**Kick-off memo: seated leg rehabilitation robot (isokinetic knee dynamometer)**

We run rehabilitation rooms in clinics, and we build, deliver and maintain their equipment ourselves. Our therapists need a seated machine that measures and trains the knee: the patient pushes or pulls with the shin, and the machine keeps the swing at a set speed. We need 60 a year.

**What it must do**
- Resist 400 N m at the knee in motion, and take 500 N m static without damage. The leg's push on the shin pad is rated at 110 kg.
- Keep any set speed from 30 to 300 degrees a second, over at least 100 degrees of swing that begins at a straight knee. It must also hold the leg still for static tests.
- Never drive the leg by itself, whatever fails. When it is stopped or loses power, the leg must come down gently.
- Serve either leg without tools and without the patient leaving the seat. The resting leg stays clear, and the trunk and thighs stay put.
- Reach the shin anywhere from 280 to 370 mm below the knee, and adapt to thigh length by at least 130 mm.
- Carry 1,500 N on the seat.

**Where it works**
- Indoors, free-standing, not fixed to the floor. It may take up 1.2 m by 1.6 m at any setting, leads excluded, and weigh 170 kg, which our van lifts can handle.
- On a 230 V socket, with 108 W allowed for each machine. IEC 60601-1 applies. Results go to the clinic's computer by USB.
- For ten years and about a million strokes, most of them at half the top torque or less. Our technicians travel with hand tools only.

**Who makes it**
Our workshop cuts, bends, welds, machines and paints metal, prints plastics and assembles electronics; regular suppliers cast, forge, mould, extrude, heat-treat, grind, plate, upholster and sew.

**Design reasoning**

## What the leg asks of the machine

At 370 mm from the knee, 110 kg is 1,080 N, which makes 400 N m. I let the pad come in to 250 mm, where 400 N m means 1,600 N and the static 500 N m means 2,000 N. At 300 degrees a second (5.24 rad/s) the machine absorbs 400 × 5.24 = 2.1 kW at the peak. With 108 W from the socket, electricity can steer the resistance but not supply it.

## A brake, not a drive

| Choice | Option | At the brief's limits | Result |
|---|---|---|---|
| Resistance | Geared servo | Must dump 2.1 kW; a fault can drive the leg | Out |
| | Oil cylinder on a crank | Over 100 degrees its lever arm falls to cos 50 = 0.64, so pressure and speed settings shift by half | Out |
| | Rotary vane and throttle | Same displacement at every angle; cannot push | Chosen |
| Changing legs | Shift the brake 300 mm sideways | It would stand where the right thigh lies | Out |
| | One cross bar with two pads | Flip one pad away; the lever must bear the twist | Chosen |
| Chair | Legs on the floor | They stand where shins and calf cuffs swing | Out |
| | One tube out of the cabinet | 51 MPa in the tube | Chosen |

## A vane without gears

A 100 mm bore, a 62 mm hub and a 60 mm width displace (50² − 31²)/2 × 60 = 46.2 cm³ a radian. So 400 N m makes 87 bar, and 300 degrees a second makes 14.5 l/min. The relief valve opens at 100 bar, or 462 N m. Two pressure sensors give the torque in motion.

The vane rotor is shrunk on the shaft by 0.05 mm. That presses at about 51 MPa and, at a friction of 0.15, holds some 1,400 N m, with no backlash and no leak under the hub. PTFE seals on rubber cords close the vane, hub and divider.

The left pad hangs 620 mm beyond the front needle bearing, and the bearings stand 98 mm apart. The front one takes 2,000 × 718/98 = 14.7 kN from the leg and up to 10 MPa × 81 × 60 mm / 2 = 24 kN from the oil, which pushes the rotor sideways: 39 kN in all, against a static rating of 92 kN. The 42 mm shaft end sees 1,600 N × 585 mm, or 129 MPa; its keyway faces along the lever, on the neutral line of that bending.

## Holding speed with a 12 mm spool

Four check valves form a bridge, so one throttle serves both directions. At 30 degrees a second and 400 N m it must pass 24 cm³/s through only 0.26 mm². A round hole is too coarse there, so a notch 1 mm wide trails from each end of the spool's 4 mm cross hole. Oil enters by two opposed windows, which cancels the side load. The stepper gives 0.6 N m; the spool's drag is still to be measured, and must stay under 0.3 N m, so that a closing spring can beat it and the stepper both.

The bypass valve is open without current, and restricted: a power cut or the stop button lets the leg sink. A hand valve also bypasses the throttle, as far as it is opened. Its 6 mm hose alone would let the leg drop, so a 1.2 mm choke lies before it. A lower leg of 9 kg pulls with 22 N m, and the lever with some 11 more: about 29, less the 18 that its springs lift. Together they sink through that valve at 30 × 1.13/0.26 × √(33/400) = 37 degrees a second.

## Two pads on one bar

The left pad sits 495 mm beside the lever. At 400 N m and 370 mm the lever tube, 50 × 30 × 4, carries about 55 MPa of bending and 59 MPa of shear at its weld; at 250 mm the shear rises to 88 MPa. The weld therefore joins the tube to a solid stub, 56 mm from the axis and clear of the hub's corner. The bar's socket is milled in one piece with the sliding carriage, so no weld lies between bar and carriage.

A paddle screw locks the carriage. The pads turn and slide on greased O-rings.

Two springs, one inside the other, pull on a 90 mm crank with about 200 N (114 mm × 2 × 0.875 N/mm) and lift with 18 N m. If a single one broke, the lever's whole weight would bear on the leg; of two, the other still lifts with 9 N m. A counterweight at 200 mm would need 9 kg and add inertia.

An arm on the shaft meets polyurethane buffers at 115 mm radius.

## A chair tied to the knee axis

One 12 mm plate carries the vane unit, the stops and, together with an 8 mm plate at its inner end, the 64 × 5 seat tube, so the leg's push closes through the plate and not through the floor. With 1,500 N at the chair's middle, 430 mm out, the tube sees 645 N m over 12.7 cm³.

The backrest slides 150 mm in steps of 25. Its right-hand bushes float sideways, so the two slides need not be exactly parallel. Ankle holders keep the resting leg back, and belts hold trunk and thighs.

## What 60 a year does to the shapes

| Pieces | Material | Process | What it asks |
|---|---|---|---|
| Tower | S235 tube 60 × 40 × 2.5; S355 plate | Saw, laser, weld, powder coat | Straight cuts; pilot bore milled |
| Side shells | ABS V0 | Vacuum forming | 3 degrees of draft, R36 edges |
| Centre band | Aluminium 5052, 2 mm | Laser, flange, roll | Flanges on straight runs only |
| Barrel, end plates, divider, rotor | C45 | Turn or mill, grind | Flat faces a grinder can reach |
| Shaft, spool | 16MnCr5 | Turn, case-harden, grind | Hard only where something runs |
| Manifold; throttle sleeve | Aluminium 6061; bronze | Mill; turn | Straight drillings, lead-ins for O-rings |
| Lever hub, carriage | S355 | Mill, tumble | Access from the ends |
| Cross bar | 42CrMo4 tube | Grind, chrome | One plain diameter |
| Pad carriers; paddle | ABS; PA12 | Mill; powder print | No moulds |
| Slide bushes | PTFE | Mill | Sized to each batch of tube |
| Cushions | Plywood, foam, coated cloth | Rout, mould, stretch | Rebate for the stapled edge |
| Belts | Webbing | Hot cut, sew | Loops round plate bars |

The main bought parts are the needle bearings, shaft seals, valve cartridges, sensors, compensator, stepper, encoder, medical supply, buckles, knobs and feet.

## Leads and hoses

The board and supply stand on a steel chassis that shields them from the oil. P-clips hold most of the leads, and no lead crosses a moving joint. Only two hoses are needed, to the hand valve.

## Building and servicing

Weld and coat rails and tower. Build the vane unit on the bench, bring it in from the cabinet's outer side, bolt it to the plate, then add manifold, hoses, electrics and springs. Fill and bleed before the covers go on. Chair, harness and lever follow. In service, four screws free the outer shell, behind which the fill coupling and magnetic plug face outward.

## Against the brief

The model below is still drawn without two things called for here, the stops set by hand and the spool's closing spring; both hold up its release.

- **400 N m moving:** 87 bar, under the relief setting; to be tested.
- **500 N m static:** to be proof-tested. At 250 mm the cross bar reaches 223 MPa (2,000 N × 402 mm over 3.6 cm³). The oil yields at 462 N m, so more can arise only against a stop.
- **110 kg on the pad:** to be tested with the above.
- **30 to 300 degrees a second:** sized for the flow; to be tested. How warm the leg's work makes the oil over a day must be worked out first.
- **100 degrees of swing:** met, 110 at 370 mm and 115 at 280. **From a straight knee:** met. The shin trails the lever by about 18 degrees at 370 mm and 23 at 280, so the stop that ends the upswing is placed for 280 mm; placed for 370, it would end a short shin's swing 5 degrees early. At 370 mm the knee can therefore be overstretched by 5 degrees, and by 4 more when a blow of 20 J squeezes the buffer by 8 mm, which the hand-set stops must prevent.
- **Holding still:** missed. Seal leakage lets the lever creep, by an estimated 0.5 to 3 degrees a second at 200 N m and up to 8 at 400. In static tests the two hand-set stops (see below) must hold the lever between them, each with a force sensor, since the oil, with the bypass open, then bears nothing.
- **Never drives the leg:** no motor acts on the knee, but if one of the two balance springs breaks, 9 N m more of the lever's weight bear on the leg, slowed by the oil; to be tested. **Gentle descent:** missed. A power cut leaves the throttle as it stands, even wide open: a spring must shut the spool, slowly enough not to jolt a fast leg, and is still to be sized. So is the restriction in the bypass valve, which then sets how fast the leg sinks. The hand valve's choke is to be tested. With power off only the fixed stops limit the knee, since there are no stops set to the patient. Two stops, set by hand to each patient and fit for 500 N m, must be added; their place has to be worked out.
- **Either leg, no tools:** met, by flipping the pads. **Resting leg clear, trunk and thighs held:** to be tried with patients.
- **Hand tools in service:** met for the outer shell and the valves that face it. The inner shell comes off only after lever and chair, and the vane unit goes back to the workshop whole, since its rotor is shrunk on.
- **Shin 280 to 370 mm:** met; the bar's radius goes from 250 to 410. **Thigh 130 mm:** met, 150.
- **1,500 N on the seat:** 51 MPa in the tube; to be tested. The seat's edge overhangs the outer feet by 153 mm, so tipping must be tried as well.
- **1.2 × 1.6 m:** met, about 1.07 × 1.45 with a pad turned forward.
- **170 kg:** budget 130; adding up the pieces gives nearer 150. To be weighed.
- **108 W:** met; the valve rail is rated at 48 W and the 5 V rail at 2.5 W.
- **IEC 60601-1:** medical supply and isolated USB; the whole machine is to be tested.
- **Results by USB:** the port and its lead are drawn; the transfer is to be tested.
- **A million strokes:** to be tested, the lever's weld first. **Ten years:** not shown; the intervals for changing oil and seals have to be worked out.

design.py (build123d, millimetres) builds the pieces and their assembly, and ends with product, the parts list, where each made piece names the folder of its shop programs. Its other words: bodies: what moves as one, the first standing still; joins: how the copies of a body hold; joints: a tree, each at 0 in the pose drawn; stops: copies that meet at the end of a range; springs: their two ends; cables: drawn only; order: each copy with the way it comes from, and how far; show: about six seconds of the product at work; bends: pressed aside as the other moves; carries: the load of its use; yearly: how many are made in a year; spec: the ratings, loads, sizes and flows of such a product; drives: what moves each axis; tools: tool points with their payload; tolerances: datums, sizes and fits that matter, by piece. Part 1 of 7:

FILE: design.py
"""The patient's shin swings a lever, and a throttled rotary vane unit holds its speed."""

import functools
import math
from collections import namedtuple

from build123d import *


# ---- Floor rails
RAIL_LENGTH, RAIL_WIDTH, RAIL_HEIGHT = 1000, 150, 35
RAIL_YS = (75, 670)
RAIL_SHEET, RAIL_BEND, RAIL_SLOPE, RAIL_RUN = 3, 3, 32, 44  # sheet, inside radius, slope and width of the skirts
RAIL_HIP = 1.4  # each skirt reaches so far into the hips, which are welded and dressed; drawn open
RAIL_BAR = (880, 50, 12)  # the flat bar that carries feet and tower
FOOT_XS = (140, 382, 837)  # the first lies under the cabinet
FOOT_HEIGHT, FOOT_SOCKET = 14, 5  # the four open feet are levelled from above, with a hexagon key
FOOT_SPACER = (18, 10.5, 6)  # the two under the cabinet are screwed home on it
FOOT_CAP_D, FOOT_CAP_H, FOOT_CAP_PINS = 34, 9, 20
TOWER_BOLT_XS = (112, 170, 225, 278)

# ---- Cabinet
CABINET_X = 195
CABINET_FRONT, CABINET_REAR, CABINET_BOTTOM, CABINET_TOP = 14, 724, 38, 945
CABINET_RIDGE, CABINET_SLOPE = 290, 40  # where the top begins to fall, and how steeply
CABINET_CORNERS = (45, 60, 60)
SHELL_RIM, SHELL_DEPTH, SHELL_WALL, SHELL_EDGE, SHELL_DRAFT = 89, 63, 3.4, 36, 3  # rim from the middle, depth inside, wall as formed, edge radius
BAND_WIDTH, BAND_SHEET, BAND_BEND = 176, 2, 2
BAND_FLANGES, BACK_FLANGE_Z = (13, 13, 20, 20), 100  # folded inward along front, top, slope and back, where they end above the rear flat
STRIP_WIDTH, STRIP_SHEET, STRIP_OFFSET = 32, 2, 78
STRIP_SCREW_Z = 396
SHELL_SCREWS_LOW = ((67, 70), (670, 70))
SHELL_SCREW_HIGH = (347, 787)
SHELL_SCREWS_LEFT = ((58, 800), (410, 700))
GROMMET_BORE, GROMMET_HOLE, GROMMET_D, GROMMET_LIP = 65, 72, 82, 2.5
TRAY, TRAY_Y, TRAY_CORNER = (250, 245, 8), 186, 6
RISER, RISER_SCREWS = (120, 180, 8), (90, 130)
VENT, VENT_PITCH, VENTS = (90, 5), 14, 9
INLET_Z, SOCKET_Z, VENT_Z, STOP_BUTTON_RUN = 210, 130, 470, 150  # on the back

# ---- Tower
FRAME_DEEP, FRAME_WIDE, FRAME_WALL, FRAME_CORNER = 60, 40, 2.5, 5
FRAME_OFFSET = 120  # side frames from the cabinet's middle
FOOT_PLATE, FLOOR_PAN = (290, 56, 8), (270, 535, 1)
SILL_FRONT, SILL_REAR = 28, 702
FRONT_POST_Y, REAR_POST_Y, FRONT_POST_TOP, REAR_POST_TOP = 58, 410, 891, 770
BRACE_FOOT_Y, BRACE_LEAN = 660, 35
REAR_TIE_Z = 440
REAR_FLAT = (270, 8, 40)
STAY_D = 10  # two stays carry the middle of the band's back, and a bar lies behind the foot of its front
BOSS_D, BOSS_SHORT, BOSS_LONG, TOP_BOSS_Y = 12, 12, 52, 76
PLATE_T, TUBE_PLATE_T, PLATE_CORNER = 12, 8, 10
PLATE_OUTLINE = ((40, 490), (428, 490), (428, 760), (290, 895), (95, 895), (95, 845), (40, 845))
PLATE_WINDOW = ((185, 577), (170, 124))
TUBE_PLATE_OUTLINE = ((292, 490), (428, 490), (428, 616), (292, 616))
VALVE_BRACKET = (96, 76, 6)

# ---- Knee axis
KNEE_Y, KNEE_Z = 175, 758
LEVER_RISE = 9
KNEE_RANGE = (-22, 93)  # the shin trails the lever by about 18, or 23 where it is held at 280, and the seat slopes 8: from a straight knee until the calf nears the seat tube

# ---- Rotary vane unit
CHAMBER_X, CHAMBER_D, CHAMBER_W, END_PLAY = 225, 100, 60, 0.025
BARREL_D, BARREL_FLAT, BARREL_MOUTH, SPIGOT = 160, 72, (102, 2.5), 10
SPIGOT_GROOVE = (95.2, 4)  # for an O-ring 95 x 3
SPIGOT_LAND, SPIGOT_FIT = 3, [0, 0.015]  # the land between chamber and O-ring, and the limits of its diameter
TIE_CIRCLE, TIE_BOLTS = 124, 8
FLANGE_D, FLANGE_T, FLANGE_CIRCLE, FLANGE_BOLTS, PILOT_D, PILOT_L = 190, 18, 170, 6, 110, 24
REAR_PLATE_T, REAR_NOSE = 25, (104, 17)
BEARING, BEARING_SEAT, SHAFT_WAY = (55, 45, 30), (54.98, 38), (45.4, 4)  # needle roller bearing NK 45/30, in an N6 seat that also takes the seal
SHAFT_SEAL_W, SEAL_BACKING, CIRCLIP_BORE, CIRCLIP_SLOT = 7, (61.9, 45.3, 3), 62, 2.15  # circlip DIN 472
JOURNAL_D, SHAFT_END_D, SHAFT_TAIL_D, SHAFT_PLAY = 45, 42, 15, 0.02
SHAFT_SHOULDER, SEAL_LEAD = 40, 7  # each seal is pushed on over a cone so long
LEVER_KEY, LEVER_KEY_X, KEY_DEPTH, KEY_RISE = (110, 12, 8), 364, 5, 3.3  # DIN 6885 A
ROTOR_D, ROTOR_BORE, ROTOR_SHRINK = 62, 46, 0.05
VANE_W, VANE_ROOT, VANE_GAP, VANE_LEAD = 24, 11, 0.2, 16  # the vane stands so many degrees ahead of the stop arm
SEAL_W, VANE_SEAL_FROM, LEAD_IN = 4, 32, 0.5
CORD_D, CORD_ROOM = 2.5, 2.1  # the rubber cord that presses each PTFE seal out
HUB_SEAL_D, HUB_SEAL_T, HUB_SEAL_PLAY, HUB_CORD_GAP, HUB_WAY = 58, 2, 0.2, 20, 3  # the cord's ends stand so many degrees apart, over a way through the hub
DIVIDER_W, DIVIDER_PLAY, DIVIDER_GAP, DIVIDER_DOWELS, DOWEL_SLIP = 34, 0.02, 0.1, (10, 39.5), 8.06
PORT_Y, OIL_WAY, GALLERY = 22, 8, 9
BLEED_R, BLEED_ANGLES = 42, (-40, 125)
ENCODER_ANGLE, ENCODER_SCREWS = 225, (37.57, 14)
STOP_ARM, STOP_ARM_HUB, STOP_ARM_LUG, STOP_ARM_SCREW, SLIT = (132, 30, 25), 70, (36, 50), 40, 2
STOP_RADIUS, STOP_SPIGOT, STOP_POST = 115, 20, (34, 20)
STOP_BUFFER, STOP_WASHER = (60, 20, 22), (30, 10.5, 2.5)  # a buffer takes 20 J in 8 mm, about half the way down to its washer

# ---- Balance springs, which carry most of the lever's weight
CRANK_X, CRANK_R, CRANK_T, CRANK_HUB, CRANK_EYE, CRANK_PIN = 111, 90, 12, 30, 22, (5, 28)
SPRING_WIRE, SPRING_D, SPRING_COILS, SPRING_FREE = 4, 45, 43, 202
INNER_WIRE, INNER_D, INNER_COILS = 3.2, 34, 42  # as long, of the same rate, and wound the other way, so that the coils don't catch
ANCHOR_FLAT, ANCHOR_Z = (30, 12), 420
ROLLER_D, ROLLER_GROOVE, ROLLER_GROOVE_AT = 20, (16, 8), 24  # the two springs' hooks lie side by side in each roller's groove

# ---- Valve manifold
MANIFOLD = (76, 130, 130)
MANIFOLD_SCREWS = (28, 22)
GALLERY_X, CHECK_Y = 16, 42
CHECK_ROW, BYPASS_ROW, THROTTLE_ROW = 40, 72, 100  # below the barrel's flat
CAVITY = (18, 1.5, 11, 27, 12, 33)  # cartridge cavity M18 x 1.5: thread, pitch, its depth, side port to, nose, nose to
RING_LEAD, RING_LEAD_SUNK, RING_LEAD_ANGLE = 2, 1.5, 20  # the cone that leads an O-ring into its bore: its length, how much of that lies below the step, its slope
G14, G14_PITCH, G14_CORE, G14_DEPTH = 13.157, 1.337, 11.8, 12  # ISO 228 G1/4
PORT_RING = (14, 1.5)
BLEED_PLUG, GALLERY_PLUG = (8, 12, 4, 4), (10, 8, 5)  # as DIN 908 M8 x 1: thread, collar, key, socket; DIN 906 M10 x 1: thread, length, key
THROTTLE_X, THROTTLE_WAY, THROTTLE_RETURN = 5, 4, (10, 46)  # the throttle is open at 0 degrees; from 39 on only its notches pass oil, and from 79 on it is shut
NOTCH_W, NOTCH_FLOOR, NOTCH_OFFSET, NOTCH_ANGLE = 1, 4, 2, 65  # each notch's floor is an arc about a point so far off the axis, and so many degrees behind its hole
NOTCH_CUTTER = 16  # the slitting saw that cuts it
VALVE_NOSE, VALVE_BODY, VALVE_FLANGE, VALVE_POCKET, VALVE_SCREWS = 20, 22, (42, 6), (44, 18), 32
VALVE_WAIST, VALVE_WINDOWS, VALVE_LAND, VALVE_GROOVE = (17, 16), 19, 3, (1.65, 2.6)  # the grooves take O-rings of 2
SPOOL_D, SPOOL_FROM, SPOOL_STEP, SPOOL_END, SPOOL_RELIEF, SPOOL_BORE = 12, 2, 58, 90, (11, 14), (7, 38)  # measured from the sleeve's nose
STEM_D, STEM_GROOVE, STEM_GROOVE_AT, SPOOL_PIN, SPOOL_PIN_AT = 8, (5.8, 2), 65, (3, 22), 74
COUPLING, COUPLING_SCREW = (19, 25, 11), (4, 6)  # diameter, length, depth of each bore
FILL_ROW = 72
MOTOR_SPACER = (8, 5.3, 30)
HOSE_D, HOSE_FITTING = 13, 47
CHOKE, CHOKE_WAY, CHOKE_SINK = (11.5, 4.8), 1.2, (5, 3.8)  # it lies in the manifold's port, on the end of the pressure hose's fitting
RELEASE_Y, RELEASE_Z = 455, 275
RELEASE_BODY, RELEASE_PORTS, RELEASE_SCREWS = (40, 60, 60), 16, (15, 20)
RELEASE_HANDLE_X = 386

# ---- Lever
LEVER_X = 399
LEVER_SECTION, LEVER_SKIM = (30, 50, 4, 6), 0.15  # wide, high, wall, corner; milled off each face
HUB_FROM, HUB_BOSS_D, HUB_HEAD, HUB_NOSE, HUB_HEEL, HUB_CORNER = 340, 58, (66, 44), 36, 46, 6
HUB_STUB, STUB_ROOT, NOSE_CORNER = 20, 5, 3  # the lever begins as a solid stub of the hub: its length, its root's radius, the corners beside it
WELD_BEVEL, WELD_BACKING = 3, 6  # the stub's bevel, and the spigot that backs the lever tube's butt weld
HUB_SCREWS, HUB_SCREW_SEAT = (33, 11), 22  # they draw the slit hub shut from below
HUB_CAP = (48, 7)
LEVER_TUBE_END, END_BLOCK, END_SCREWS, END_SCREW_SUNK = 442, (50, 35, 55), 12, 6.5
LEVER_PLUG, LEVER_PLUG_SUNK, LEVER_PLUG_CORNER = 26, 0.5, 3
PAD_RADIUS, PAD_RADIUS_RANGE = 370, (250, 410)
CARRIAGE_SECTION, CARRIAGE_IN, CARRIAGE_OUT, CARRIAGE_PLAY = (46, 66, 6), 68, 32, 0.1  # it reaches so far in and out from the cross bar
CARRIAGE_CHAMFER = 1  # of the two edges beside the socket
LINER_T, LINER_BOND, SIDE_LINER, EDGE_LINER = 1, 0.1, 38, 18  # thickness, glue line, widths
CLAMP_BOSS, CLAMP_PUCK, CLAMP_SCREW = (24, 8), (20, 2.5), (10, 20)
CLAMP_SPRING = (20, 10.2, 1.1, 1.33)  # EN 16983 A20, two nested, pressed from 1.55 to this height
STOP_PIN, LOCK_PIN, LOCK_PIN_AT = (6, 55), (6, 24), 22
PADDLE_ARM, PADDLE_EYE, LOCK_TURN = (150, 16, 5), 22, 60
PADDLE_OUTLINE, PADDLE_W, PADDLE_SCREWS = ((61, -12), (146, -12), (150, 21), (124, 29), (88, 17), (61, 2)), 21, (104, 130)
BAR_TUBE, BAR_D, BAR_SEAT_PLAY, BAR_END_X = (40, 4), 39.8, 0.06, 998  # the tube is ground to the bar's diameter
BAR_SOCKET, SOCKET_ROOT, SOCKET_EDGE = (52, 70), 5, 1  # its root is a radius
BAR_PIN, BAR_PIN_AT, BAR_PLUG, BAR_CAP = (8, 50), 20, 22, (52, 6)
BAR_LEAD = 3  # the cone that leads the carriers' O-rings on to the bar

# ---- Shin pads
CARRIER_L, CARRIER_W, CARRIER_BACK, CARRIER_BASE, CARRIER_BEVEL = 186, 84, 38, 48, 20
CARRIER_XS, LEFT_CARRIER_LEAN = (593, 894), 20
CARRIER_BOSS, CARRIER_BORE, CARRIER_EDGE = (52, 10), 40.3, 4
CARRIER_NOTCHES, CARRIER_NOTCH = (-45, 0, 45), (10, 2.5)
FRICTION_GROOVE, FRICTION_AT = (44.6, 4), 82  # for O-rings 39.5 x 3
STRAP_SCREWS = (16, 33)
SHIN_PAD, SHIN_NOTCH, SHIN_EDGE = (150, 78, 44), (56, 11), 10
WEBBING, WEBBING_T, SLEEVE_T = 50, 2, 1.5
PLY, JOG, SEWN, STRAP_SLOT = 2.2, (4, 40), 30, (6, 52, 2)  # from ply to ply; radius and angle of a step between them; a loop's stitched length
CUFF_R, CUFF_W, CUFF_PAD_T, CUFF_BARE = 97, 80, 16, 16  # bare: degrees of the arch without a pad
CUFF_CENTRES = (90, 68)  # round the leg, and drawn in
STRAP_PLATE, STRAP_PLATE_FROM, STRAP_BAR = (70, 31, 4), 27, 8
BUCKLE_FROM, BUCKLE_TO, BUCKLE_CAM, BUCKLE_TURN = 27, 64, 56, (48, 8.5)
CUFF_TAIL = (25, 350)

# ---- Chair
CHAIR_X, SEAT_TUBE_Y, SEAT_TUBE_Z = 725, 340, 553
SEAT_TUBE_D, SEAT_TUBE_WALL, SEAT_TUBE_FROM = 64, 5, 85
TUBE_LEAD, TUBE_LEAD_ROUND = 3, 0.5  # the cone that leads the cap's O-ring into the seat tube, and the radius of its edges, as ISO 3601-2
SEAT_TILT, BACK_TILT = 8, 5
CUSHION_W, SEAT_FRONT, SEAT_DEPTH, BACK_HEIGHT = 530, -75, 425, 585
BOARD_T, FOAM_T, COVER_T, COVER_WRAP, CUSHION_CORNER, CUSHION_EDGE = 15, 48, 1, 15, 30, 22
BEARER_X, BEARER, BEARER_FROM, BEARER_TO, BEARER_LIFT = 205, (50, 50, 3, 4), -70, 318, 38
SADDLE, SADDLE_PLAY, SADDLE_BOLTS, CAP_EAR = (112, 20), 0.4, 44, 25
TUBE_DOWEL = (12, 20)  # keeps a clamp from turning on the seat tube
THREAD_BOSS = (14, 7)  # gives a thin wall its thread
SEAT_FLATS, SEAT_FLAT, SEAT_BOLT_X = (-45, 250), (40, 6), 150
BACK_AT, BACK_RANGE, INDEX_PITCH = (315, 162), (-50, 100), 25  # 463 to 613 from the backrest to the knee axis
BACK_TUBE, BACK_BEND, SLIDER_FROM, UPRIGHT_TOP = (30, 5), 60, 20, 500
SLIDE_BUSH, FLOATING_BUSH = (43.7, 40, 30.3), 41  # across, long, bore; the right side's are narrower, and float sideways
SEAM_RELIEF, STOP_SLOT_W = (12, 1.5), 11.5  # radius and depth of the flutes that clear a bearer's weld seam
BACK_GRIP, BACK_GRIP_SPAN, BACK_GRIP_LEG, BACK_GRIP_BEND = (16, 2), 140, 35, 32
PLUNGER_AT, PLUNGER_BOSS = 230, (28, 19)
BACK_MEMBER, BACK_MEMBER_L, BACK_MEMBERS, BACK_BOLT_X, LAP_BOLT_X = (40, 40, 2, 4), 530, (160, 470), 100, 243
TOP_MEMBER_L, CRUSH_SLEEVE = 450, (12, 8.4, 38)
RING_D, RING_W, RING_X = 84, 35, 315
RING_SCREW, DOG_POINT = (10, 16), (7, 5)  # ISO 4028
HANDLE_TUBE, HANDLE_ROOT, HANDLE_RISE, HANDLE_BEND, HANDLE_RUN = (22, 2), 35, 48, 45, 140
HANDLE_LEAN, HANDLE_SPLAY = 50, 6
GRIP = (32, 120, 21.4)
TUBE_CAP, TUBE_CAP_GROOVE = (72, 12), (49.2, 4)  # the groove takes an O-ring 49 x 3

# ---- Ankle holders
BLOCK_W, BLOCK_FRONT, BLOCK_BOTTOM, BLOCK_TOP, BLOCK_GAP, BLOCK_CORNER = 86, 45, 52, 57, 1, 6
BLOCK_REAR, BLOCK_REAR_W = 78, 110
BLOCK_KNOB_Z, BLOCK_SCREWS = 44, (26, -42)
HOLDER_X, HOLDER_PIVOT_Z = 70, 25
HOLDER_SLEEVE, SLEEVE_ABOVE, SLEEVE_BELOW, ROD_KNOB_AT = (25, 25, 3, 6), 20, 175, 160  # EN 10219, with its weld seam opposite the knob
HOLDER_ROD, HOLDER_DROP_RANGE = (18, 200), (215, 330)
ROD_CHAMFER, ROD_FLUTE = 2, (6, 1)  # they clear the sleeve's inside corners, up to R4.2, and its seam
ROD_GROOVE = (6.4, 3)  # closed at both ends; the knob's stud runs in it and keeps the rod in
HOLDER_LEAN, HOLDER_FOLD = 25, 85  # forward against the seat tube, where the pad takes the ankle of a shin 15 behind plumb; folded up under the seat
HOLDER_DROPS, HOLDER_SWINGS = (280, 245), (6, -HOLDER_LEAN)  # right, left
ANKLE_REACH, ANKLE_SPAN, ANKLE_PAD, ANKLE_EDGE, ANKLE_PLATE = 80, 133, (44, 52), 12, (26, 6)
STAR_KNOB_D, STAR_KNOBS = 32, {6: (21, 12, 7, 16), 8: (22, 14, 9, 60)}  # by thread: height, hub, anchor, stud
PIVOT_SPACER_D, PIVOT_WASHER = 32, (30, 17, 3)
PIVOT_SPRING, PIVOT_SPRINGS = (31.5, 16.3, 1.25, 1.48), 3  # EN 16983 B31.5, pressed from 2.15 to this height

# ---- Harness
ANCHOR_PLATE, ANCHOR_HEEL, ANCHOR_BAR = (56, 70, 5), 12, 10  # each belt is sewn round its bar
SHOULDER_TOP, SHOULDER_LINE, SHOULDER_BENDS = 590, ((-195, 572), (-212, 380), (-261.6, 215)), (25, 100, 105, 100, 100)
SHOULDER_PAD, CHEST_LOOP, CHEST_TAIL = (76, 8), 7, 180
ADJUSTER, ADJUSTER_AT, ADJUSTER_BARS = (38, 62, 10), 40, (-15, 0.4, 10)
BUCKLE_SHIFT, SOCKET_BAR, PLUG_BAR, BELT_TURN, BELT_TAIL = 12, 35.6, 26.5, 5, 350  # the right halves are sewn on, the left ones run through a ladder lock
LADDER = (5.5, 2, 3.2)  # radius round the middle bar, run over it, radius under the outer bar
LAP_SIDE, LAP_LINE, LAP_BENDS = -15, ((195, -130), (195, -257)), (40, 80, 62)
LAP_PAD = (250, 90, 10)
THIGH_AT, THIGH_BOLT_X = 62, 243
THIGH_SIDE, THIGH_LINE, THIGH_BENDS = 170, ((215, 268), (110, 268), (72, 225)), (40, 80, 50, 20)
THIGH_PAD, THIGH_TAIL, THIGH_TAIL_LIFT = (76, 10), 315, 5.5
LEFT_TAIL_SEWN, LEFT_TAIL_LINE, LEFT_TAIL_BENDS = (150, 112), ((294, 92), (294, 50), (333, 5), (336, -520)), (20, 20, 20, 60)
RIGHT_TAIL = (50, 390, 270)  # tab, hanging length, middle from the chair's

# ---- Electrics
CHASSIS, CHASSIS_Y, CHASSIS_Z, CHASSIS_SCREWS = (388, 220, 2), 234, 250, 90
SUPPLY_AT, SUPPLY_SCREWS = (-85, 20), (38.5, 57)
BOARD, BOARD_CORNER, BOARD_AT, BOARD_SCREWS, BOARD_LIFT = (120, 90, 1.6), 3, (55, 10), (55, 40), 6
EARTH_Z, EARTH_TURNS, EARTH_WASHER = 122, (-25, 20, 90), (10, 5.3, 0.6)
BAND_STUD, BAND_STUD_AT = (5, 10), (200, -44)
HARNESS_CLIP_Z, MAINS_CLIP_Z, STOP_CLIP_X = 420, 128, 181
CLIP_BAND, CLIP_SCREW, CLIP_BORES = (12, 1.4), 8, (13, 6, 6)  # P-clips: width and thickness, from cable to screw, bores
DATA_PLUG, COMPUTER_PLUG_AT = (24, 32), (1440, 760)
C13_OUTLINE, C13_PINS = ((-12.3, -8.3), (12.3, -8.3), (12.3, 3.3), (7.3, 8.3), (-7.3, 8.3), (-12.3, 3.3)), ((-7, -2), (7, -2), (0, 2))  # IEC 60320; its play in the inlet is left out
C13_NOSE, C13_BODY, CORD_RELIEF = 16.5, (28, 19, 34), (11, 18)
WALL_PLUG, WALL_PINS, WALL_PLUG_AT = (35, 15, 40), (4, 19, 9.5), (1300, 930)  # CEI 23-50 S11, three pins in a row
CORD_HANK, CORD_TURNS = (985, 590, 430, 36, 135), 4  # its middle, half its width, half its height; it hangs clear of the ankle holder's swing
BOARD_SOCKETS = {"stepper": (40, 38), "bypass": (24, 38), "sensor A": (9, 38), "sensor B": (-6, 38), "probe": (-19, 38), "encoder": (-37, 38), "supply": (42, -38), "stop": (24, -38), "usb": (-38, -38)}

# ---- Edges
EDGE_BREAK = 0.3  # cut edges that a hand meets are broken by so much; pieces that are tumbled are drawn square

# ---- Metric screws: pitch, clearance hole, countersink
PITCH = {3: 0.5, 4: 0.7, 5: 0.8, 6: 1, 8: 1.25, 10: 1.5, 12: 1.75}
CLEAR = {3: 3.4, 4: 4.5, 5: 5.5, 6: 6.6, 8: 9, 10: 11}
SINK = {3: 6.8, 6: 13.5, 8: 18, 10: 22.5}
CAP_HEADS = {3: (5.5, 3, 2.5), 4: (7, 4, 3), 5: (8.5, 5, 4), 6: (10, 6, 5), 8: (13, 8, 6), 10: (16, 10, 8)}  # ISO 4762: head, height, key
BUTTON_HEADS = {3: (5.7, 1.65, 2), 5: (9.5, 2.75, 3), 6: (10.5, 3.3, 4), 8: (14, 4.4, 5), 10: (17.5, 5.5, 6)}  # ISO 7380
SUNK_KEYS = {3: 2, 8: 5, 10: 6}  # ISO 10642
NUTS, LOCK_COLLAR = {3: (5.5, 2.4), 5: (8, 4.7), 8: (13, 6.8), 10: (16, 5)}, (12.2, 2.4)  # ISO 4032, M10 as ISO 4035; the nylon collar of ISO 7040 M8

# ---- Bought units, from their data sheets
INTERNAL_CIRCLIP_T = 2  # ring thickness
INTERNAL_CIRCLIP_LUG = 7.3  # height of the lugs, across the ring
INTERNAL_CIRCLIP_B = 5.5  # ring's width opposite the gap
INTERNAL_CIRCLIP_HOLE = 2.5  # plier holes
INTERNAL_CIRCLIP_GROOVE = 65  # groove diameter
INTERNAL_CIRCLIP_GAP = 8.1  # gap between the lugs, fitted

STEPPER_NEMA_S = 56.4  # side of the square flange
STEPPER_NEMA_L = 56  # body length behind the flange's face
STEPPER_NEMA_P = 47.14  # pitch of the four screw holes
STEPPER_NEMA_HOLE = 5.1  # screw hole: thread's diameter (NEMA 8 to 17, tapped) or through hole (23, 34)
STEPPER_NEMA_DEEP = 5  # depth of the screw hole
STEPPER_NEMA_PILOT = 38.1  # centring boss's diameter
STEPPER_NEMA_PH = 1.6  # centring boss's height
STEPPER_NEMA_D = 6.35  # shaft diameter
STEPPER_NEMA_SL = 21  # shaft's length from the flange's face
STEPPER_NEMA_FLAT = 5.85  # from the flat, or the keyway's floor, to the shaft's far side; equal to D if round
STEPPER_NEMA_CUT = 6.35  # width of the flat or keyway
STEPPER_NEMA_CL = 15  # length of the flat or keyway from the shaft's end
STEPPER_NEMA_FRONT = 5  # front end cap's thickness
STEPPER_NEMA_REAR = 14  # rear end cap's thickness
STEPPER_NEMA_CH = 4  # chamfer of the four corners
STEPPER_NEMA_HEAD = 4.8  # room cut in the corners for screw heads, radius; 0 if the holes are tapped
STEPPER_NEMA_WIRE = 1.5  # lead's outer diameter

MAGNETIC_ENCODER_D = 40.74  # ring diameter over its magnetic rim
MAGNETIC_ENCODER_BORE = 15  # bore, H7
MAGNETIC_ENCODER_WIDE = 10  # width of the magnetic rim
MAGNETIC_ENCODER_HUB = 27  # hub diameter
MAGNETIC_ENCODER_TALL = 18  # ring height with its hub
MAGNETIC_ENCODER_SET = 4  # set screws, two at 90 degrees
MAGNETIC_ENCODER_VERNIER = 63  # poles on a second track, by which the reader knows its place in the turn; 0 if incremental
MAGNETIC_ENCODER_GAP = 0.2  # air gap as drawn
MAGNETIC_ENCODER_RL = 35  # reader length, along the rim
MAGNETIC_ENCODER_RH = 25  # reader depth, away from the ring
MAGNETIC_ENCODER_RT = 10  # reader thickness, along the shaft
MAGNETIC_ENCODER_RS = 28  # between the reader's two M3 screws
MAGNETIC_ENCODER_RX = 17  # from the reader's sensing face to its screws
MAGNETIC_ENCODER_CABLE = 4.5  # cable diameter

POWER_SUPPLY_ENCLOSED_L = 159  # length
POWER_SUPPLY_ENCLOSED_W = 97  # width
POWER_SUPPLY_ENCLOSED_H = 38  # height
POWER_SUPPLY_ENCLOSED_HOLES = [[-57, -38.5], [-57, 38.5], [57, -38.5], [57, 38.5]]  # threaded holes in the base, x and y
POWER_SUPPLY_ENCLOSED_THREAD = 3  # their thread
POWER_SUPPLY_ENCLOSED_SCREW_IN = 3  # how deep a screw may enter the base
POWER_SUPPLY_ENCLOSED_ENDS = 7  # screw terminals
POWER_SUPPLY_ENCLOSED_PITCH = 9.5  # terminals, centre to centre
POWER_SUPPLY_ENCLOSED_STEP = 17  # length of the terminals' end
POWER_SUPPLY_ENCLOSED_VENTS = [15, 10]  # ventilation holes along and across
POWER_SUPPLY_ENCLOSED_VENT_X = -8.5  # middle of the ventilation holes
POWER_SUPPLY_ENCLOSED_FAN = []  # fan diameter; none if it cools by itself

IEC_INLET_SWITCH_W = 50  # overall width
IEC_INLET_SWITCH_H = 51.5  # overall height
IEC_INLET_SWITCH_CORE = 31  # width of the flange without its screw lugs
IEC_INLET_SWITCH_T = 3  # flange thickness
IEC_INLET_SWITCH_CUT_W = 27.5  # cut-out width
IEC_INLET_SWITCH_CUT_H = 47.5  # cut-out height
IEC_INLET_SWITCH_CUT_R = 2  # largest corner radius of the cut-out
IEC_INLET_SWITCH_SCREWS = [-20, 20]  # screws from the middle, along x; none if it snaps in
IEC_INLET_SWITCH_SCREW = 3.4  # screw hole, countersunk for M3
IEC_INLET_SWITCH_CLIPS = []  # sides with a snap, -1 and 1; none if it is screwed
IEC_INLET_SWITCH_PANEL = 5  # panel thickness (snap-in: exact, screwed: the most)
IEC_INLET_SWITCH_INLET_Y = -13.5  # middle of the inlet from the middle of the cut-out
IEC_INLET_SWITCH_FUSE_Y = [0.3]  # middle of the fuse drawer; none without a fuse
IEC_INLET_SWITCH_SWITCH_Y = 14  # middle of the switch
IEC_INLET_SWITCH_TILT = 9  # the rocker's tilt to either side
IEC_INLET_SWITCH_BEHIND = 24  # depth of the body behind the panel's outside
IEC_INLET_SWITCH_TAB = 4.8  # tab width, 0.8 thick
IEC_INLET_SWITCH_TAB_L = 8  # tab length

EMERGENCY_STOP_D = 22  # threaded body in the hole
EMERGENCY_STOP_COLLAR = 29.5  # collar diameter
EMERGENCY_STOP_COLLAR_H = 11  # collar height
EMERGENCY_STOP_HEAD = 40  # mushroom head diameter
EMERGENCY_STOP_HEAD_H = 19  # head height
EMERGENCY_STOP_RISE = 39  # head's top above the panel, without a key
EMERGENCY_STOP_TRAVEL = 5  # travel to the latch
EMERGENCY_STOP_KEY_D = 0  # lock barrel in the head, 0 for twist release
EMERGENCY_STOP_PANEL = 2  # panel thickness that it is drawn for
EMERGENCY_STOP_MAX_PANEL = 5  # thickest panel
EMERGENCY_STOP_NUT = 29  # fixing ring diameter
EMERGENCY_STOP_NUT_H = 6  # fixing ring height
EMERGENCY_STOP_DEEP = 47  # depth behind the panel's front, without solder tabs
EMERGENCY_STOP_BLOCK_W = 10  # width of one contact block
EMERGENCY_STOP_BLOCK_L = 38  # length of the contact blocks
EMERGENCY_STOP_BLOCKS = 2  # contact blocks side by side
EMERGENCY_STOP_SCREW = 5.5  # head of a terminal screw, turned from behind (0: solder tabs)
EMERGENCY_STOP_TERM_W = 0  # solder tab's width (0: screw terminals)
EMERGENCY_STOP_TERM_T = 0  # solder tab's thickness
EMERGENCY_STOP_TERM_L = 0  # solder tab's length

CIRCULAR_CONNECTOR_SPOTS = [(1.945, 1.945), (-1.945, 1.945), (-1.945, -1.945), (1.945, -1.945)]  # contacts' places, x and y
CIRCULAR_CONNECTOR_PIND = 1  # pin diameter of the plug
CIRCULAR_CONNECTOR_KEYS = [90]  # keyways round the insert, only indicated
CIRCULAR_CONNECTOR_RIBS = []  # ribs round the insert in place of keyways (B), only indicated
CIRCULAR_CONNECTOR_KEYW = 0.9  # width of keyway or rib, only indicated
CIRCULAR_CONNECTOR_MATE = 12  # inner thread, which takes the screw of a cable plug with pins, pitch 1 mm
CIRCULAR_CONNECTOR_CORE = 8.4  # insert diameter
CIRCULAR_CONNECTOR_DEEP = 9  # depth of the room for the plug
CIRCULAR_CONNECTOR_THREAD = 16  # thread in the panel
CIRCULAR_CONNECTOR_FACE = 4  # front end above the seat
CIRCULAR_CONNECTOR_TAIL = 15  # housing behind the seat
CIRCULAR_CONNECTOR_CUP = 4  # length of the solder ends
CIRCULAR_CONNECTOR_L = 23  # length overall
CIRCULAR_CONNECTOR_FLANGE = 20  # flange diameter
CIRCULAR_CONNECTOR_FZ = 0  # where the flange begins
CIRCULAR_CONNECTOR_FT = 4  # flange thickness
CIRCULAR_CONNECTOR_NUT = 19  # nut across flats
CIRCULAR_CONNECTOR_NZ = -5  # where the nut begins
CIRCULAR_CONNECTOR_NUTT = 3  # nut thickness

RING_TERMINAL_HOLE = 5.3  # hole in the ring
RING_TERMINAL_B = 9.5  # ring's outer diameter
RING_TERMINAL_T = 0.8  # ring thickness
RING_TERMINAL_F = 7.3  # from the stud's axis to the sleeve
RING_TERMINAL_BARREL = 4.0  # barrel's outer diameter; its bore is BARREL - 2 T
RING_TERMINAL_BARRELL = 4.8  # barrel length

INDEX_PLUNGER_D = 16  # body's thread
INDEX_PLUNGER_PITCH = 1.5  # thread pitch, fine
INDEX_PLUNGER_PIN = 8  # pin diameter, hardened, -0.02 to -0.05
INDEX_PLUNGER_TRAVEL = 8  # the pin stands out by, and draws back by
INDEX_PLUNGER_THREAD = 26  # thread length under the hexagon
INDEX_PLUNGER_AF = 19  # hexagon across flats
INDEX_PLUNGER_HEX = 8  # hexagon height
INDEX_PLUNGER_KNOB = 31  # knob diameter
INDEX_PLUNGER_KNOBH = 29  # knob height

LEVELLING_FOOT_FIXED_M = 10  # thread diameter, M
LEVELLING_FOOT_FIXED_PITCH = 1.5  # thread pitch
LEVELLING_FOOT_FIXED_STUD = 30  # length of thread above the base
LEVELLING_FOOT_FIXED_D = 30  # base diameter
LEVELLING_FOOT_FIXED_H = 14  # height from the floor to the base's top
LEVELLING_FOOT_FIXED_RIM = 5  # height of the base's rim
LEVELLING_FOOT_FIXED_AF = 17  # hexagon on the base, across flats
LEVELLING_FOOT_FIXED_HEX = 7  # height of that hexagon

TEE_NUT_M = 8  # thread, coarse
TEE_NUT_H = 12  # height over all, flange included
TEE_NUT_FLANGE = 30  # flange diameter
TEE_NUT_T = 1.8  # flange thickness
TEE_NUT_BARREL = 10  # barrel diameter
TEE_NUT_HOLE = 4  # screw hole
TEE_NUT_SINK = 6.6  # countersink diameter
TEE_NUT_PCD = 21  # diameter of the circle that the screw holes lie on

ShoulderScrew = namedtuple("ShoulderScrew", "d length m thread neck neck_length head high key socket")  # ISO 7379
PIVOT_SCREW, ROLLER_SCREW = ShoulderScrew(16, 60, 12, 18, 9.57, 4, 24, 10, 8, 6.6), ShoulderScrew(10, 30, 8, 13, 6.25, 2.8, 16, 7, 5, 4.2)

SIDE_RELEASE_BUCKLE_STRAP = 50  # width of the strap
SIDE_RELEASE_BUCKLE_W = 57  # width
SIDE_RELEASE_BUCKLE_H = 10  # thickness
SIDE_RELEASE_BUCKLE_L = 78  # length, closed
SIDE_RELEASE_BUCKLE_SOCKET = 51  # length of the socket
SIDE_RELEASE_BUCKLE_SLOT = 4.6  # length of a strap slot
SIDE_RELEASE_BUCKLE_BAR = 5  # width of a strap bar
SIDE_RELEASE_BUCKLE_WALL = 1.8  # wall over the prongs
SIDE_RELEASE_BUCKLE_RING = 9  # length of the socket's closed mouth


# ======== Ways of building that many pieces share

UP = (Align.CENTER, Align.CENTER, Align.MIN)
DOWN = (Align.CENTER, Align.CENTER, Align.MAX)
PX, NX, PY, NY, PZ, NZ = (1, 0, 0), (-1, 0, 0), (0, 1, 0), (0, -1, 0), (0, 0, 1), (0, 0, -1)
SIDES = (-1, 1)

# end: "through", "point" or "flat"; a tapped hole is drilled at d and tapped to tap_depth
Bore = namedtuple("Bore", "at along d depth end tap tap_depth pitch sink ream", defaults=("through", 0, 0, 0, 0, False))
# rows of (diameter, length) along z, (diameter, length, "groove" or "sharp") and Taper; edge: the chamfers of the plain rows
Round = namedtuple("Round", "outside inside edge holes", defaults=((), 0.5, ()))
Taper = namedtuple("Taper", "d length to")
# the middle line of a strip: runs of (length, degrees turned to the left)
Course = namedtuple("Course", "start heading runs")
# cuts: (run, distance along it, across, diameter) or (run, distance, across, (along, across, corner))
Strip = namedtuple("Strip", "course thickness width cuts", defaults=((),))


def sin(degrees):
    return math.sin(math.radians(degrees))


def cos(degrees):
    return math.cos(math.radians(degrees))


def tan(degrees):
    return math.tan(math.radians(degrees))


def polar(radius, degrees):
    return radius * cos(degrees), radius * sin(degrees)


def circle_of(diameter, count, first=0):
    return [polar(diameter / 2, first + 360 * k / count) for k in range(count)]


def corners(x, y):
    return [(a * x, b * y) for a in SIDES for b in SIDES]


def facing(origin, z_dir, x_dir=None):
    return Location(Plane(origin=origin, z_dir=z_dir, x_dir=x_dir))


def clearance(at, along, size, depth, sunk=False):
    return Bore(at, along, CLEAR[size], depth, sink=SINK[size] if sunk else 0)


def tapped(at, along, size, depth, blind=False, pitch=None):
    pitch = pitch or PITCH[size]
    return Bore(at, along, round(size - pitch + 0.01, 1), depth + 3 * pitch * blind, "point" if blind else "through", size, depth, pitch)


def reamed(at, along, d, depth, blind=False):
    return Bore(at, along, d, depth, "flat" if blind else "through", ream=True)


def drill(holes):
    """Cuts the holes into the part that is being built."""
    for hole in holes:
        with Locations(Plane(origin=hole.at, z_dir=hole.along)):
            Cylinder(hole.d / 2, hole.depth, align=UP, mode=Mode.SUBTRACT)
            if hole.tap:
                Cylinder(hole.tap / 2, hole.tap_depth, align=UP, mode=Mode.SUBTRACT)
            if hole.sink:
                Cone(hole.sink / 2, 0, hole.sink / 2, align=UP, mode=Mode.SUBTRACT)
            if hole.end == "point":
                with Locations((0, 0, hole.depth)):
                    Cone(hole.d / 2, 0, hole.d / 2 / tan(70), align=UP, mode=Mode.SUBTRACT)


def break_edges(outlines):
    """Breaks the edges of those faces or wires of the part that is being built."""
    chamfer(ShapeList(dict.fromkeys(edge for outline in outlines for edge in outline.edges())), EDGE_BREAK)


def profile(rows, edge, way):
    """The (radius, z) corners of a turned outside (way 1) or bore (way -1), with its chamfers."""
    points, z = [], 0
    for k, row in enumerate(rows):
        radii = (row[0] / 2, (row.to if isinstance(row, Taper) else row[0]) / 2)
        for r, other, at, inward in zip(radii, (k - 1, k + 1), (z, z + row[1]), (1, -1)):
            proud = len(row) == 2 and (not 0 <= other < len(rows) or len(rows[other]) == 2 and way * (r - rows[other][0] / 2) > 2 * edge)
            points += [(r - way * edge, at), (r, at + inward * edge)][::inward] if proud and edge else [(r, at)]
        z += row[1]
    return [b for a, b in zip([None, *points], points) if a != b]


def length_of(rows):
    return sum(row[1] for row in rows)


def turned(shape):
    bore = profile(shape.inside, shape.edge, -1) if shape.inside else [(0, 0), (0, length_of(shape.outside))]
    with BuildPart() as piece:
        with BuildSketch(Plane.XZ):
            Polygon(*profile(shape.outside, shape.edge, 1), *bore[::-1], align=None)
        revolve(axis=Axis.Z)
        drill(shape.holes)
    return piece.part


def box_tube(section, length, holes=()):
    wide, high, wall, corner = section
    with BuildPart() as tube:
        with BuildSketch():
            RectangleRounded(wide, high, corner)
            RectangleRounded(wide - 2 * wall, high - 2 * wall, corner - wall, mode=Mode.SUBTRACT)
        extrude(amount=length)
        drill(holes)
    return tube.part


def sleeve(outside, bore, length, holes=()):
    with BuildPart() as tube:
        with BuildSketch():
            Circle(outside / 2)
            Circle(bore / 2, mode=Mode.SUBTRACT)
        extrude(amount=length)
        drill(holes)
    return tube.part


def flat_bar(size, holes=()):
    with BuildPart() as bar:
        Box(*size, align=UP)
        drill(holes)
    return bar.part


def plate(size, corner, holes=()):
    with BuildPart() as piece:
        with BuildSketch():
            RectangleRounded(size[0], size[1], corner)
        extrude(amount=size[2])
        drill(holes)
    return piece.part


def course_through(points, radii):
    """The course along the points, rounded at each corner."""
    headings = [math.degrees(math.atan2(b[1] - a[1], b[0] - a[0])) for a, b in zip(points, points[1:])]
    turns = [(b - a + 180) % 360 - 180 for a, b in zip(headings, headings[1:])]
    lost = [0, *(r * tan(abs(turn) / 2) for r, turn in zip(radii, turns)), 0]
    runs = []
    for k, (a, b) in enumerate(zip(points, points[1:])):
        runs.append((math.dist(a, b) - lost[k] - lost[k + 1], 0))
        if k < len(turns):
            runs.append((radii[k] * math.radians(abs(turns[k])), turns[k]))
    return Course(points[0], headings[0], runs)


def walk(course, run, distance=0, left=0):
    """The point and heading so far into that run, and so far to the left of it."""
    (x, y), heading = course.start, course.heading
    for k, (length, turn) in enumerate(course.runs[: run + 1]):
        if k == run:
            length, turn = distance, turn * distance / length
        chord = 2 * length / math.radians(turn) * sin(turn / 2) if turn else length
        x, y, heading = x + chord * cos(heading + turn / 2), y + chord * sin(heading + turn / 2), heading + turn
    return (x - left * sin(heading), y + left * cos(heading)), heading


def beside(course, left, first=(0, 0), last=None):
    """A course that lies so far to the left of another, from and to (run, distance)."""
    last = last or (len(course.runs) - 1, course.runs[-1][0])
    runs = []
    for k in range(first[0], last[0] + 1):
        length, turn = course.runs[k]
        share = ((last[1] if k == last[0] else length) - (first[1] if k == first[0] else 0)) / length
        runs.append((share * (length - left * math.radians(turn)), share * turn))
    return Course(*walk(course, *first, left), runs)


def reverse(course):
    end, heading = walk(course, len(course.runs) - 1, course.runs[-1][0])
    return Course(end, heading + 180, [(length, -turn) for length, turn in course.runs[::-1]])


def along(course, distance):
    """The (run, distance) that lies so far from the course's start."""
    for k, (length, _) in enumerate(course.runs):
        if distance <= length:
            return k, distance
        distance -= length


def arc(radius, turn):
    return radius * math.radians(abs(turn)), turn


def jog(left):
    """The runs that step a strap so far to its left, and how far they carry it on."""
    radius, angle = JOG
    slant, turn = (abs(left) - 2 * radius * (1 - cos(angle))) / sin(angle), math.copysign(angle, left)
    return [arc(radius, turn), (slant, 0), arc(radius, -turn)], 2 * radius * sin(angle) + slant * cos(angle)


def laid_back(course, left, start, length):
    """The runs of a ply that lies so far to the left of the course, and goes back along it from so far before its end."""
    back = reverse(course)
    return beside(back, -left, along(back, start), along(back, start + length)).runs


def sewn_loop(course, left, clear):
    """The runs that take a strap's end round a bar, so far to its left, and back on to itself, where it is box-stitched."""
    side = math.copysign(1, left)
    step, advance = jog(left - side * PLY)
    return [arc(abs(left) / 2, side * 180), (clear, 0), *step, *laid_back(course, side * PLY, clear + advance, SEWN)]


def ladder_lock(course, side, tail, lift=PLY):
    """The runs that take a strap's end round a ladder lock's middle bar, under its outer bar and back as a free tail."""
    turn, run, bend = LADDER
    runs, gone = [arc(turn, side * 180), (run, 0), arc(bend, side * 90), (2 * (turn - bend) - PLY, 0), arc(bend, -side * 90)], run + 2 * bend
    if lift > PLY:
        step, advance = jog(side * (PLY - lift))
        runs, gone = [*runs, (2 * bend, 0), *step], gone + 2 * bend + advance
    return [*runs, *laid_back(course, side * lift, gone, tail)]


def webbing(course, first, last):
    """A strap along the course, with more runs at each end, which lead away from it."""
    back = reverse(course)
    whole = reverse(back._replace(runs=[*back.runs, *first]))
    return Strip(whole._replace(runs=[*whole.runs, *last]), WEBBING_T, WEBBING)


def spot(course, run, distance, across=0, left=0):
    """A place on a strip: x along it, z to its left."""
    (x, y), heading = walk(course, run, distance, left)
    return facing((x, y, across), (-sin(heading), cos(heading), 0), (cos(heading), sin(heading), 0))


def draw_course(course, left=0):
    for k, (length, turn) in enumerate(course.runs):
        start, middle, end = (walk(course, k, share * length, left)[0] for share in (0, 0.5, 1))
        ThreePointArc(start, middle, end) if turn else Line(start, end)


def bent(strip):
    """Sheet or webbing along its course; its width lies along z."""
    course, half = strip.course, strip.thickness / 2
    with BuildPart() as piece:
        with BuildSketch():
            with BuildLine():
                for left in (-half, half):
                    draw_course(course, left)
                for end in ((0, 0), (len(course.runs) - 1, course.runs[-1][0])):
                    Line(walk(course, *end, -half)[0], walk(course, *end, half)[0])
            make_face()
        extrude(amount=strip.width / 2, both=True)
        for run, distance, across, size in strip.cuts:
            with BuildSketch(Plane(spot(course, run, distance, across))):
                RectangleRounded(*size) if isinstance(size, tuple) else Circle(size / 2)
            extrude(amount=half + 0.1, both=True, mode=Mode.SUBTRACT)
    return piece.part


def padding(course, width, thickness, side, first, last):
    """The foam on one side of a strap and the blue sleeve on the other."""
    return (Strip(beside(course, side * (WEBBING_T + thickness) / 2, first, last), thickness, width),
            Strip(beside(course, -side * (WEBBING_T + SLEEVE_T) / 2, first, last), SLEEVE_T, width))


def hexagon(across_flats):
    with BuildSketch() as sketch:
        RegularPolygon(across_flats / 2, 6, major_radius=False)
    return sketch.sketch


# ======== Floor rails

RAIL_SETBACK = (RAIL_BEND + RAIL_SHEET) * tan(RAIL_SLOPE / 2)
RAIL_TOP = (RAIL_LENGTH - 2 * (RAIL_RUN + RAIL_SETBACK), RAIL_WIDTH - 2 * (RAIL_RUN + RAIL_SETBACK))
RAIL_SKIRT = RAIL_RUN / cos(RAIL_SLOPE) - RAIL_SETBACK
RAIL_HOLE_XS = [x - RAIL_LENGTH / 2 for x in FOOT_XS + TOWER_BOLT_XS]
RAIL_BAR_HOLES = [tapped((x, 0, RAIL_BAR[2]), NZ, 10, RAIL_BAR[2]) for x in RAIL_HOLE_XS]
FOOT_CAP = Round([(FOOT_CAP_D, FOOT_CAP_H)], edge=3, holes=[tapped((0, 0, FOOT_CAP_H), NZ, 10, FOOT_CAP_H)] + [Bore((s * FOOT_CAP_PINS / 2, 0, FOOT_CAP_H), NZ, 3, 4, "point") for s in SIDES])


def rail_skirt(along):
    """One side's slope, laid flat: x runs from the fold to the hem."""
    root, hem = along / 2 + RAIL_HIP, along / 2 + RAIL_HIP + RAIL_SKIRT * cos(RAIL_SLOPE)
    with BuildPart() as skirt:
        with BuildSketch():
            Polygon((0, -root), (RAIL_SKIRT, -hem), (RAIL_SKIRT, hem), (0, root), align=None)
        extrude(amount=RAIL_SHEET)
        chamfer(skirt.edges().filter_by_position(Axis.X, 1, RAIL_SKIRT + 1), EDGE_BREAK)
    return skirt.part


def make_rail():
    """Folded down on all four sides; the top face lies on z = 0."""
    with BuildPart() as rail:
        Box(*RAIL_TOP, RAIL_SHEET, align=DOWN)
        for turn in (0, 90, 180, 270):
            out, along = (RAIL_TOP if turn % 180 == 0 else RAIL_TOP[::-1])
            pivot = Rot(0, 0, turn) * Pos(out / 2, 0, -RAIL_SHEET - RAIL_BEND)
            with BuildSketch(Plane(pivot * Rot(0, 90, 0))):
                with Locations((-RAIL_BEND - RAIL_SHEET / 2, 0)):
                    Rectangle(RAIL_SHEET, along)
            revolve(axis=Axis(pivot.position, Plane(pivot).y_dir), revolution_arc=RAIL_SLOPE)
            add(pivot * Rot(0, RAIL_SLOPE, 0) * Pos(0, 0, RAIL_BEND) * rail_skirt(along))
        drill(clearance((x, 0, 0), NZ, 10, RAIL_SHEET) for x in RAIL_HOLE_XS)
    return rail.part


def make_rail_bar():
    with BuildPart() as bar:
        Box(*RAIL_BAR, align=UP)
        break_edges(bar.faces())
        drill(RAIL_BAR_HOLES)
    return bar.part


def make_foot_cap():
    return turned(FOOT_CAP)


# ======== Tower

FRAME = (FRAME_WIDE, FRAME_DEEP, FRAME_WALL, FRAME_CORNER)
FRAME_XS = [CABINET_X + s * FRAME_OFFSET for s in SIDES]
FRAME_INNER, FRAME_OUTER = FRAME_OFFSET - FRAME_WIDE / 2, FRAME_OFFSET + FRAME_WIDE / 2
SILL_Z = RAIL_HEIGHT + FOOT_PLATE[2] + FRAME_DEEP / 2
SILL_TOP = SILL_Z + FRAME_DEEP / 2
BRACE_LENGTH = (BRACE_FOOT_Y - REAR_POST_Y - FRAME_DEEP / 2) / sin(BRACE_LEAN)
PLATE_FACE = CABINET_X + FRAME_INNER
ARM_ANGLES = [end - LEVER_RISE for end in KNEE_RANGE]
STOP_LEAD = math.degrees(math.asin((STOP_ARM[1] + STOP_BUFFER[0]) / 2 / STOP_RADIUS))

STOP_PLACES = [polar(STOP_RADIUS, angle + s * STOP_LEAD) for angle, s in zip(ARM_ANGLES, SIDES)]
FLANGE_PLACES = circle_of(FLANGE_CIRCLE, FLANGE_BOLTS, 30)
SEAT_TUBE_TO = CHAIR_X + RING_X + RING_W / 2
SEAT_TUBE_L, SEAT_TUBE_BORE = SEAT_TUBE_TO - SEAT_TUBE_FROM, SEAT_TUBE_D - 2 * SEAT_TUBE_WALL
SEAT_TUBE_MOUTH = SEAT_TUBE_BORE + 2 * TUBE_LEAD * tan(RING_LEAD_ANGLE)
# for the handles' dog points, the saddles' dowels and the holder block's dowel: (from the chair's middle, degrees round, diameter)
SEAT_TUBE_PEGS = [*[(s * RING_X, -90, DOG_POINT[0]) for s in SIDES], *[(s * BEARER_X, -90 - SEAT_TILT, TUBE_DOWEL[0]) for s in SIDES], (0, 0, TUBE_DOWEL[0])]
SEAT_TUBE_HOLES = [Bore((*polar(SEAT_TUBE_D / 2, angle), CHAIR_X + x - SEAT_TUBE_FROM), (*polar(-1, angle), 0), d + 0.1, SEAT_TUBE_WALL + 1) for x, angle, d in SEAT_TUBE_PEGS]
SHORT_BOSS = Round([(BOSS_D, BOSS_SHORT)], holes=[tapped((0, 0, BOSS_SHORT), NZ, 5, BOSS_SHORT)])
LONG_BOSS = Round([(BOSS_D, BOSS_LONG)], holes=[tapped((0, 0, BOSS_LONG), NZ, 5, 11, blind=True)])
STAY_L = CABINET_REAR - BAND_SHEET - REAR_POST_Y - FRAME_DEEP / 2
STAY_HOLES = [tapped((0, 0, STAY_L), NZ, 5, 11, blind=True)]


def make_foot_plate():
    return plate(FOOT_PLATE, 6, [clearance((x - CABINET_X, 0, 0), PZ, 10, FOOT_PLATE[2]) for x in TOWER_BOLT_XS + FOOT_XS[:1]])


def make_floor_pan():
    """Shuts the cabinet from below."""
    with BuildPart() as pan:
        add(plate(FLOOR_PAN, 6))
        break_edges(pan.faces().filter_by(Axis.Z))
    return pan.part


def make_sill():
    return box_tube(FRAME, SILL_REAR - SILL_FRONT)


def make_front_post():
    return box_tube(FRAME, FRONT_POST_TOP - SILL_TOP)


def make_rear_post():
    return box_tube(FRAME, REAR_POST_TOP - SILL_TOP)


def make_cross_tube():
    return box_tube(FRAME, 2 * FRAME_INNER)


def make_brace():
    """Its foot is mitred to the sill, its head to the rear post."""
    with BuildPart() as brace:
        with Locations((0, 0, -FRAME_DEEP)):
            add(box_tube(FRAME, BRACE_LENGTH + 2 * FRAME_DEEP))
        split(bisect_by=Plane(origin=(0, 0, 0), z_dir=(0, sin(BRACE_LEAN), cos(BRACE_LEAN))))
        split(bisect_by=Plane(origin=(0, 0, BRACE_LENGTH), z_dir=(0, cos(BRACE_LEAN), -sin(BRACE_LEAN))))
    return brace.part


def make_rear_flat():
    return flat_bar(REAR_FLAT)


def make_mounting_plate():
    """Carries the vane unit, the stops and the seat tube; the knee axis is its origin."""
    with BuildPart() as mount:
        with BuildSketch() as outline:
            with Locations((-KNEE_Y, -KNEE_Z)):
                Polygon(*PLATE_OUTLINE, align=None)
                fillet(outline.vertices(), PLATE_CORNER)
                with Locations(PLATE_WINDOW[0]):
                    RectangleRounded(*PLATE_WINDOW[1], 2 * PLATE_CORNER, mode=Mode.SUBTRACT)
                with Locations((SEAT_TUBE_Y, SEAT_TUBE_Z)):
                    Circle(SEAT_TUBE_D / 2 + 0.2, mode=Mode.SUBTRACT)
            Circle(PILOT_D / 2, mode=Mode.SUBTRACT)
            with Locations(*STOP_PLACES):
                Circle(STOP_SPIGOT / 2 + 0.15, mode=Mode.SUBTRACT)
        extrude(amount=PLATE_T)
        drill(clearance((y, z, 0), PZ, 10, PLATE_T) for y, z in FLANGE_PLACES)
    return mount.part


def make_tube_plate():
    with BuildPart() as piece:
        with BuildSketch() as outline:
            with Locations((-SEAT_TUBE_Y, -SEAT_TUBE_Z)):
                Polygon(*TUBE_PLATE_OUTLINE, align=None)
            fillet(outline.vertices(), PLATE_CORNER)
            Circle(SEAT_TUBE_D / 2 + 0.2, mode=Mode.SUBTRACT)
        extrude(amount=TUBE_PLATE_T)
    return piece.part


def make_seat_tube():
    """Its free end is coned inside, so that the cap's O-ring is squeezed gradually."""
    with BuildPart() as tube:
        with BuildSketch(Plane.XZ) as wall:
            cone = [(SEAT_TUBE_MOUTH / 2, SEAT_TUBE_L), (SEAT_TUBE_BORE / 2, SEAT_TUBE_L - TUBE_LEAD)]
            Polygon((SEAT_TUBE_BORE / 2, 0), (SEAT_TUBE_D / 2, 0), (SEAT_TUBE_D / 2, SEAT_TUBE_L), *cone, align=None)
            fillet([wall.vertices().sort_by_distance((*corner, 0))[0] for corner in cone], TUBE_LEAD_ROUND)
        revolve(axis=Axis.Z)
        drill(SEAT_TUBE_HOLES)
    return tube.part


def make_valve_bracket():
    """The valve's stem is its origin."""
    with BuildPart() as bracket:
        with BuildSketch():
            with Locations((-RELEASE_SCREWS[0], 0)):
                RectangleRounded(*VALVE_BRACKET[:2], 6)
            Circle(9, mode=Mode.SUBTRACT)
        extrude(amount=VALVE_BRACKET[2])
        drill(clearance((RELEASE_SCREWS[0], s * RELEASE_SCREWS[1], 0), PZ, 5, VALVE_BRACKET[2]) for s in SIDES)
    return bracket.part


def make_short_boss():
    return turned(SHORT_BOSS)


def make_long_boss():
    return turned(LONG_BOSS)


def make_band_stay():
    with BuildPart() as stay:
        Cylinder(STAY_D / 2, STAY_L, align=UP)
        drill(STAY_HOLES)
    return stay.part


def make_band_rest():
    with BuildPart() as rest:
        Cylinder(STAY_D / 2, 2 * FRAME_INNER, align=UP)
    return rest.part


# ======== Cabinet

SHOULDER_Z = CABINET_TOP - (CABINET_REAR - CABINET_RIDGE) * tan(CABINET_SLOPE)
SKIN = course_through([(CABINET_FRONT, CABINET_BOTTOM), (CABINET_FRONT, CABINET_TOP), (CABINET_RIDGE, CABINET_TOP), (CABINET_REAR, SHOULDER_Z), (CABINET_REAR, CABINET_BOTTOM)], CABINET_CORNERS)
FRONT, TOP, SLOPE, BACK = 0, 2, 4, 6  # the skin's straight runs
TOP_FROM = CABINET_FRONT + CABINET_CORNERS[0]
BACK_FROM = CABINET_BOTTOM + SKIN.runs[BACK][0]
BOSS_SPOTS = [(FRONT, STRIP_SCREW_Z - CABINET_BOTTOM), (TOP, TOP_BOSS_Y - TOP_FROM), (BACK, BACK_FROM - SILL_Z), (BACK, BACK_FROM - REAR_TIE_Z)]
CLINCH_SPOTS = [(SLOPE, 40), (SLOPE, SKIN.runs[SLOPE][0] - 40)]
RISER_SPOTS = [(TOP, TRAY_Y - TOP_FROM + y, x) for x, y in corners(RISER_SCREWS[0] / 2, RISER_SCREWS[1] / 2)]
BAND_HOLES = [Bore(spot(SKIN, *place, s * STRIP_OFFSET).position, -Plane(spot(SKIN, *place)).z_dir, d, BAND_SHEET)
              for places, d in ((BOSS_SPOTS, CLEAR[5] + 1), (CLINCH_SPOTS, 6.4)) for place in places for s in SIDES]
# the run, and the length and depth of its flanges
BAND_FLANGE_RUNS = [(run, BACK_FROM - BACK_FLANGE_Z if run == BACK else SKIN.runs[run][0], depth) for run, depth in zip((FRONT, TOP, SLOPE, BACK), BAND_FLANGES)]
BAND = Strip(beside(SKIN, -BAND_SHEET / 2), BAND_SHEET, BAND_WIDTH - 2 * (BAND_BEND + BAND_SHEET), [
    *[(*place, CLEAR[5]) for place in RISER_SPOTS],
    (SLOPE, STOP_BUTTON_RUN, 0, 22.3),  # stop button, IEC 60947-5-1
    *[(BACK, BACK_FROM - VENT_Z + k * VENT_PITCH, 0, (VENT[1], VENT[0], 2.4)) for k in range(VENTS)],
    (BACK, BACK_FROM - INLET_Z, 0, (47.5, 27.5, 1)),  # IEC 60320 C14 inlet
    *[(BACK, BACK_FROM - INLET_Z, s * 20, CLEAR[3]) for s in SIDES],
    (BACK, BACK_FROM - BAND_STUD_AT[0], BAND_STUD_AT[1], BAND_STUD[0]),  # earth stud
    (BACK, BACK_FROM - SOCKET_Z, 0, 16.2)])  # M12 socket, IEC 61076-2-101
TRIM_STRIP = Strip(beside(SKIN, STRIP_SHEET / 2), STRIP_SHEET, STRIP_WIDTH, [(*place, 0, CLEAR[5] + 1) for place in BOSS_SPOTS + CLINCH_SPOTS])
RISER_HOLES = [Bore((x, y, 0), PZ, 6, RISER[2]) for x, y in corners(RISER_SCREWS[0] / 2, RISER_SCREWS[1] / 2)]
SHELL_SCREWS = {1: [*SHELL_SCREWS_LOW, SHELL_SCREW_HIGH], -1: [*SHELL_SCREWS_LOW, *SHELL_SCREWS_LEFT]}
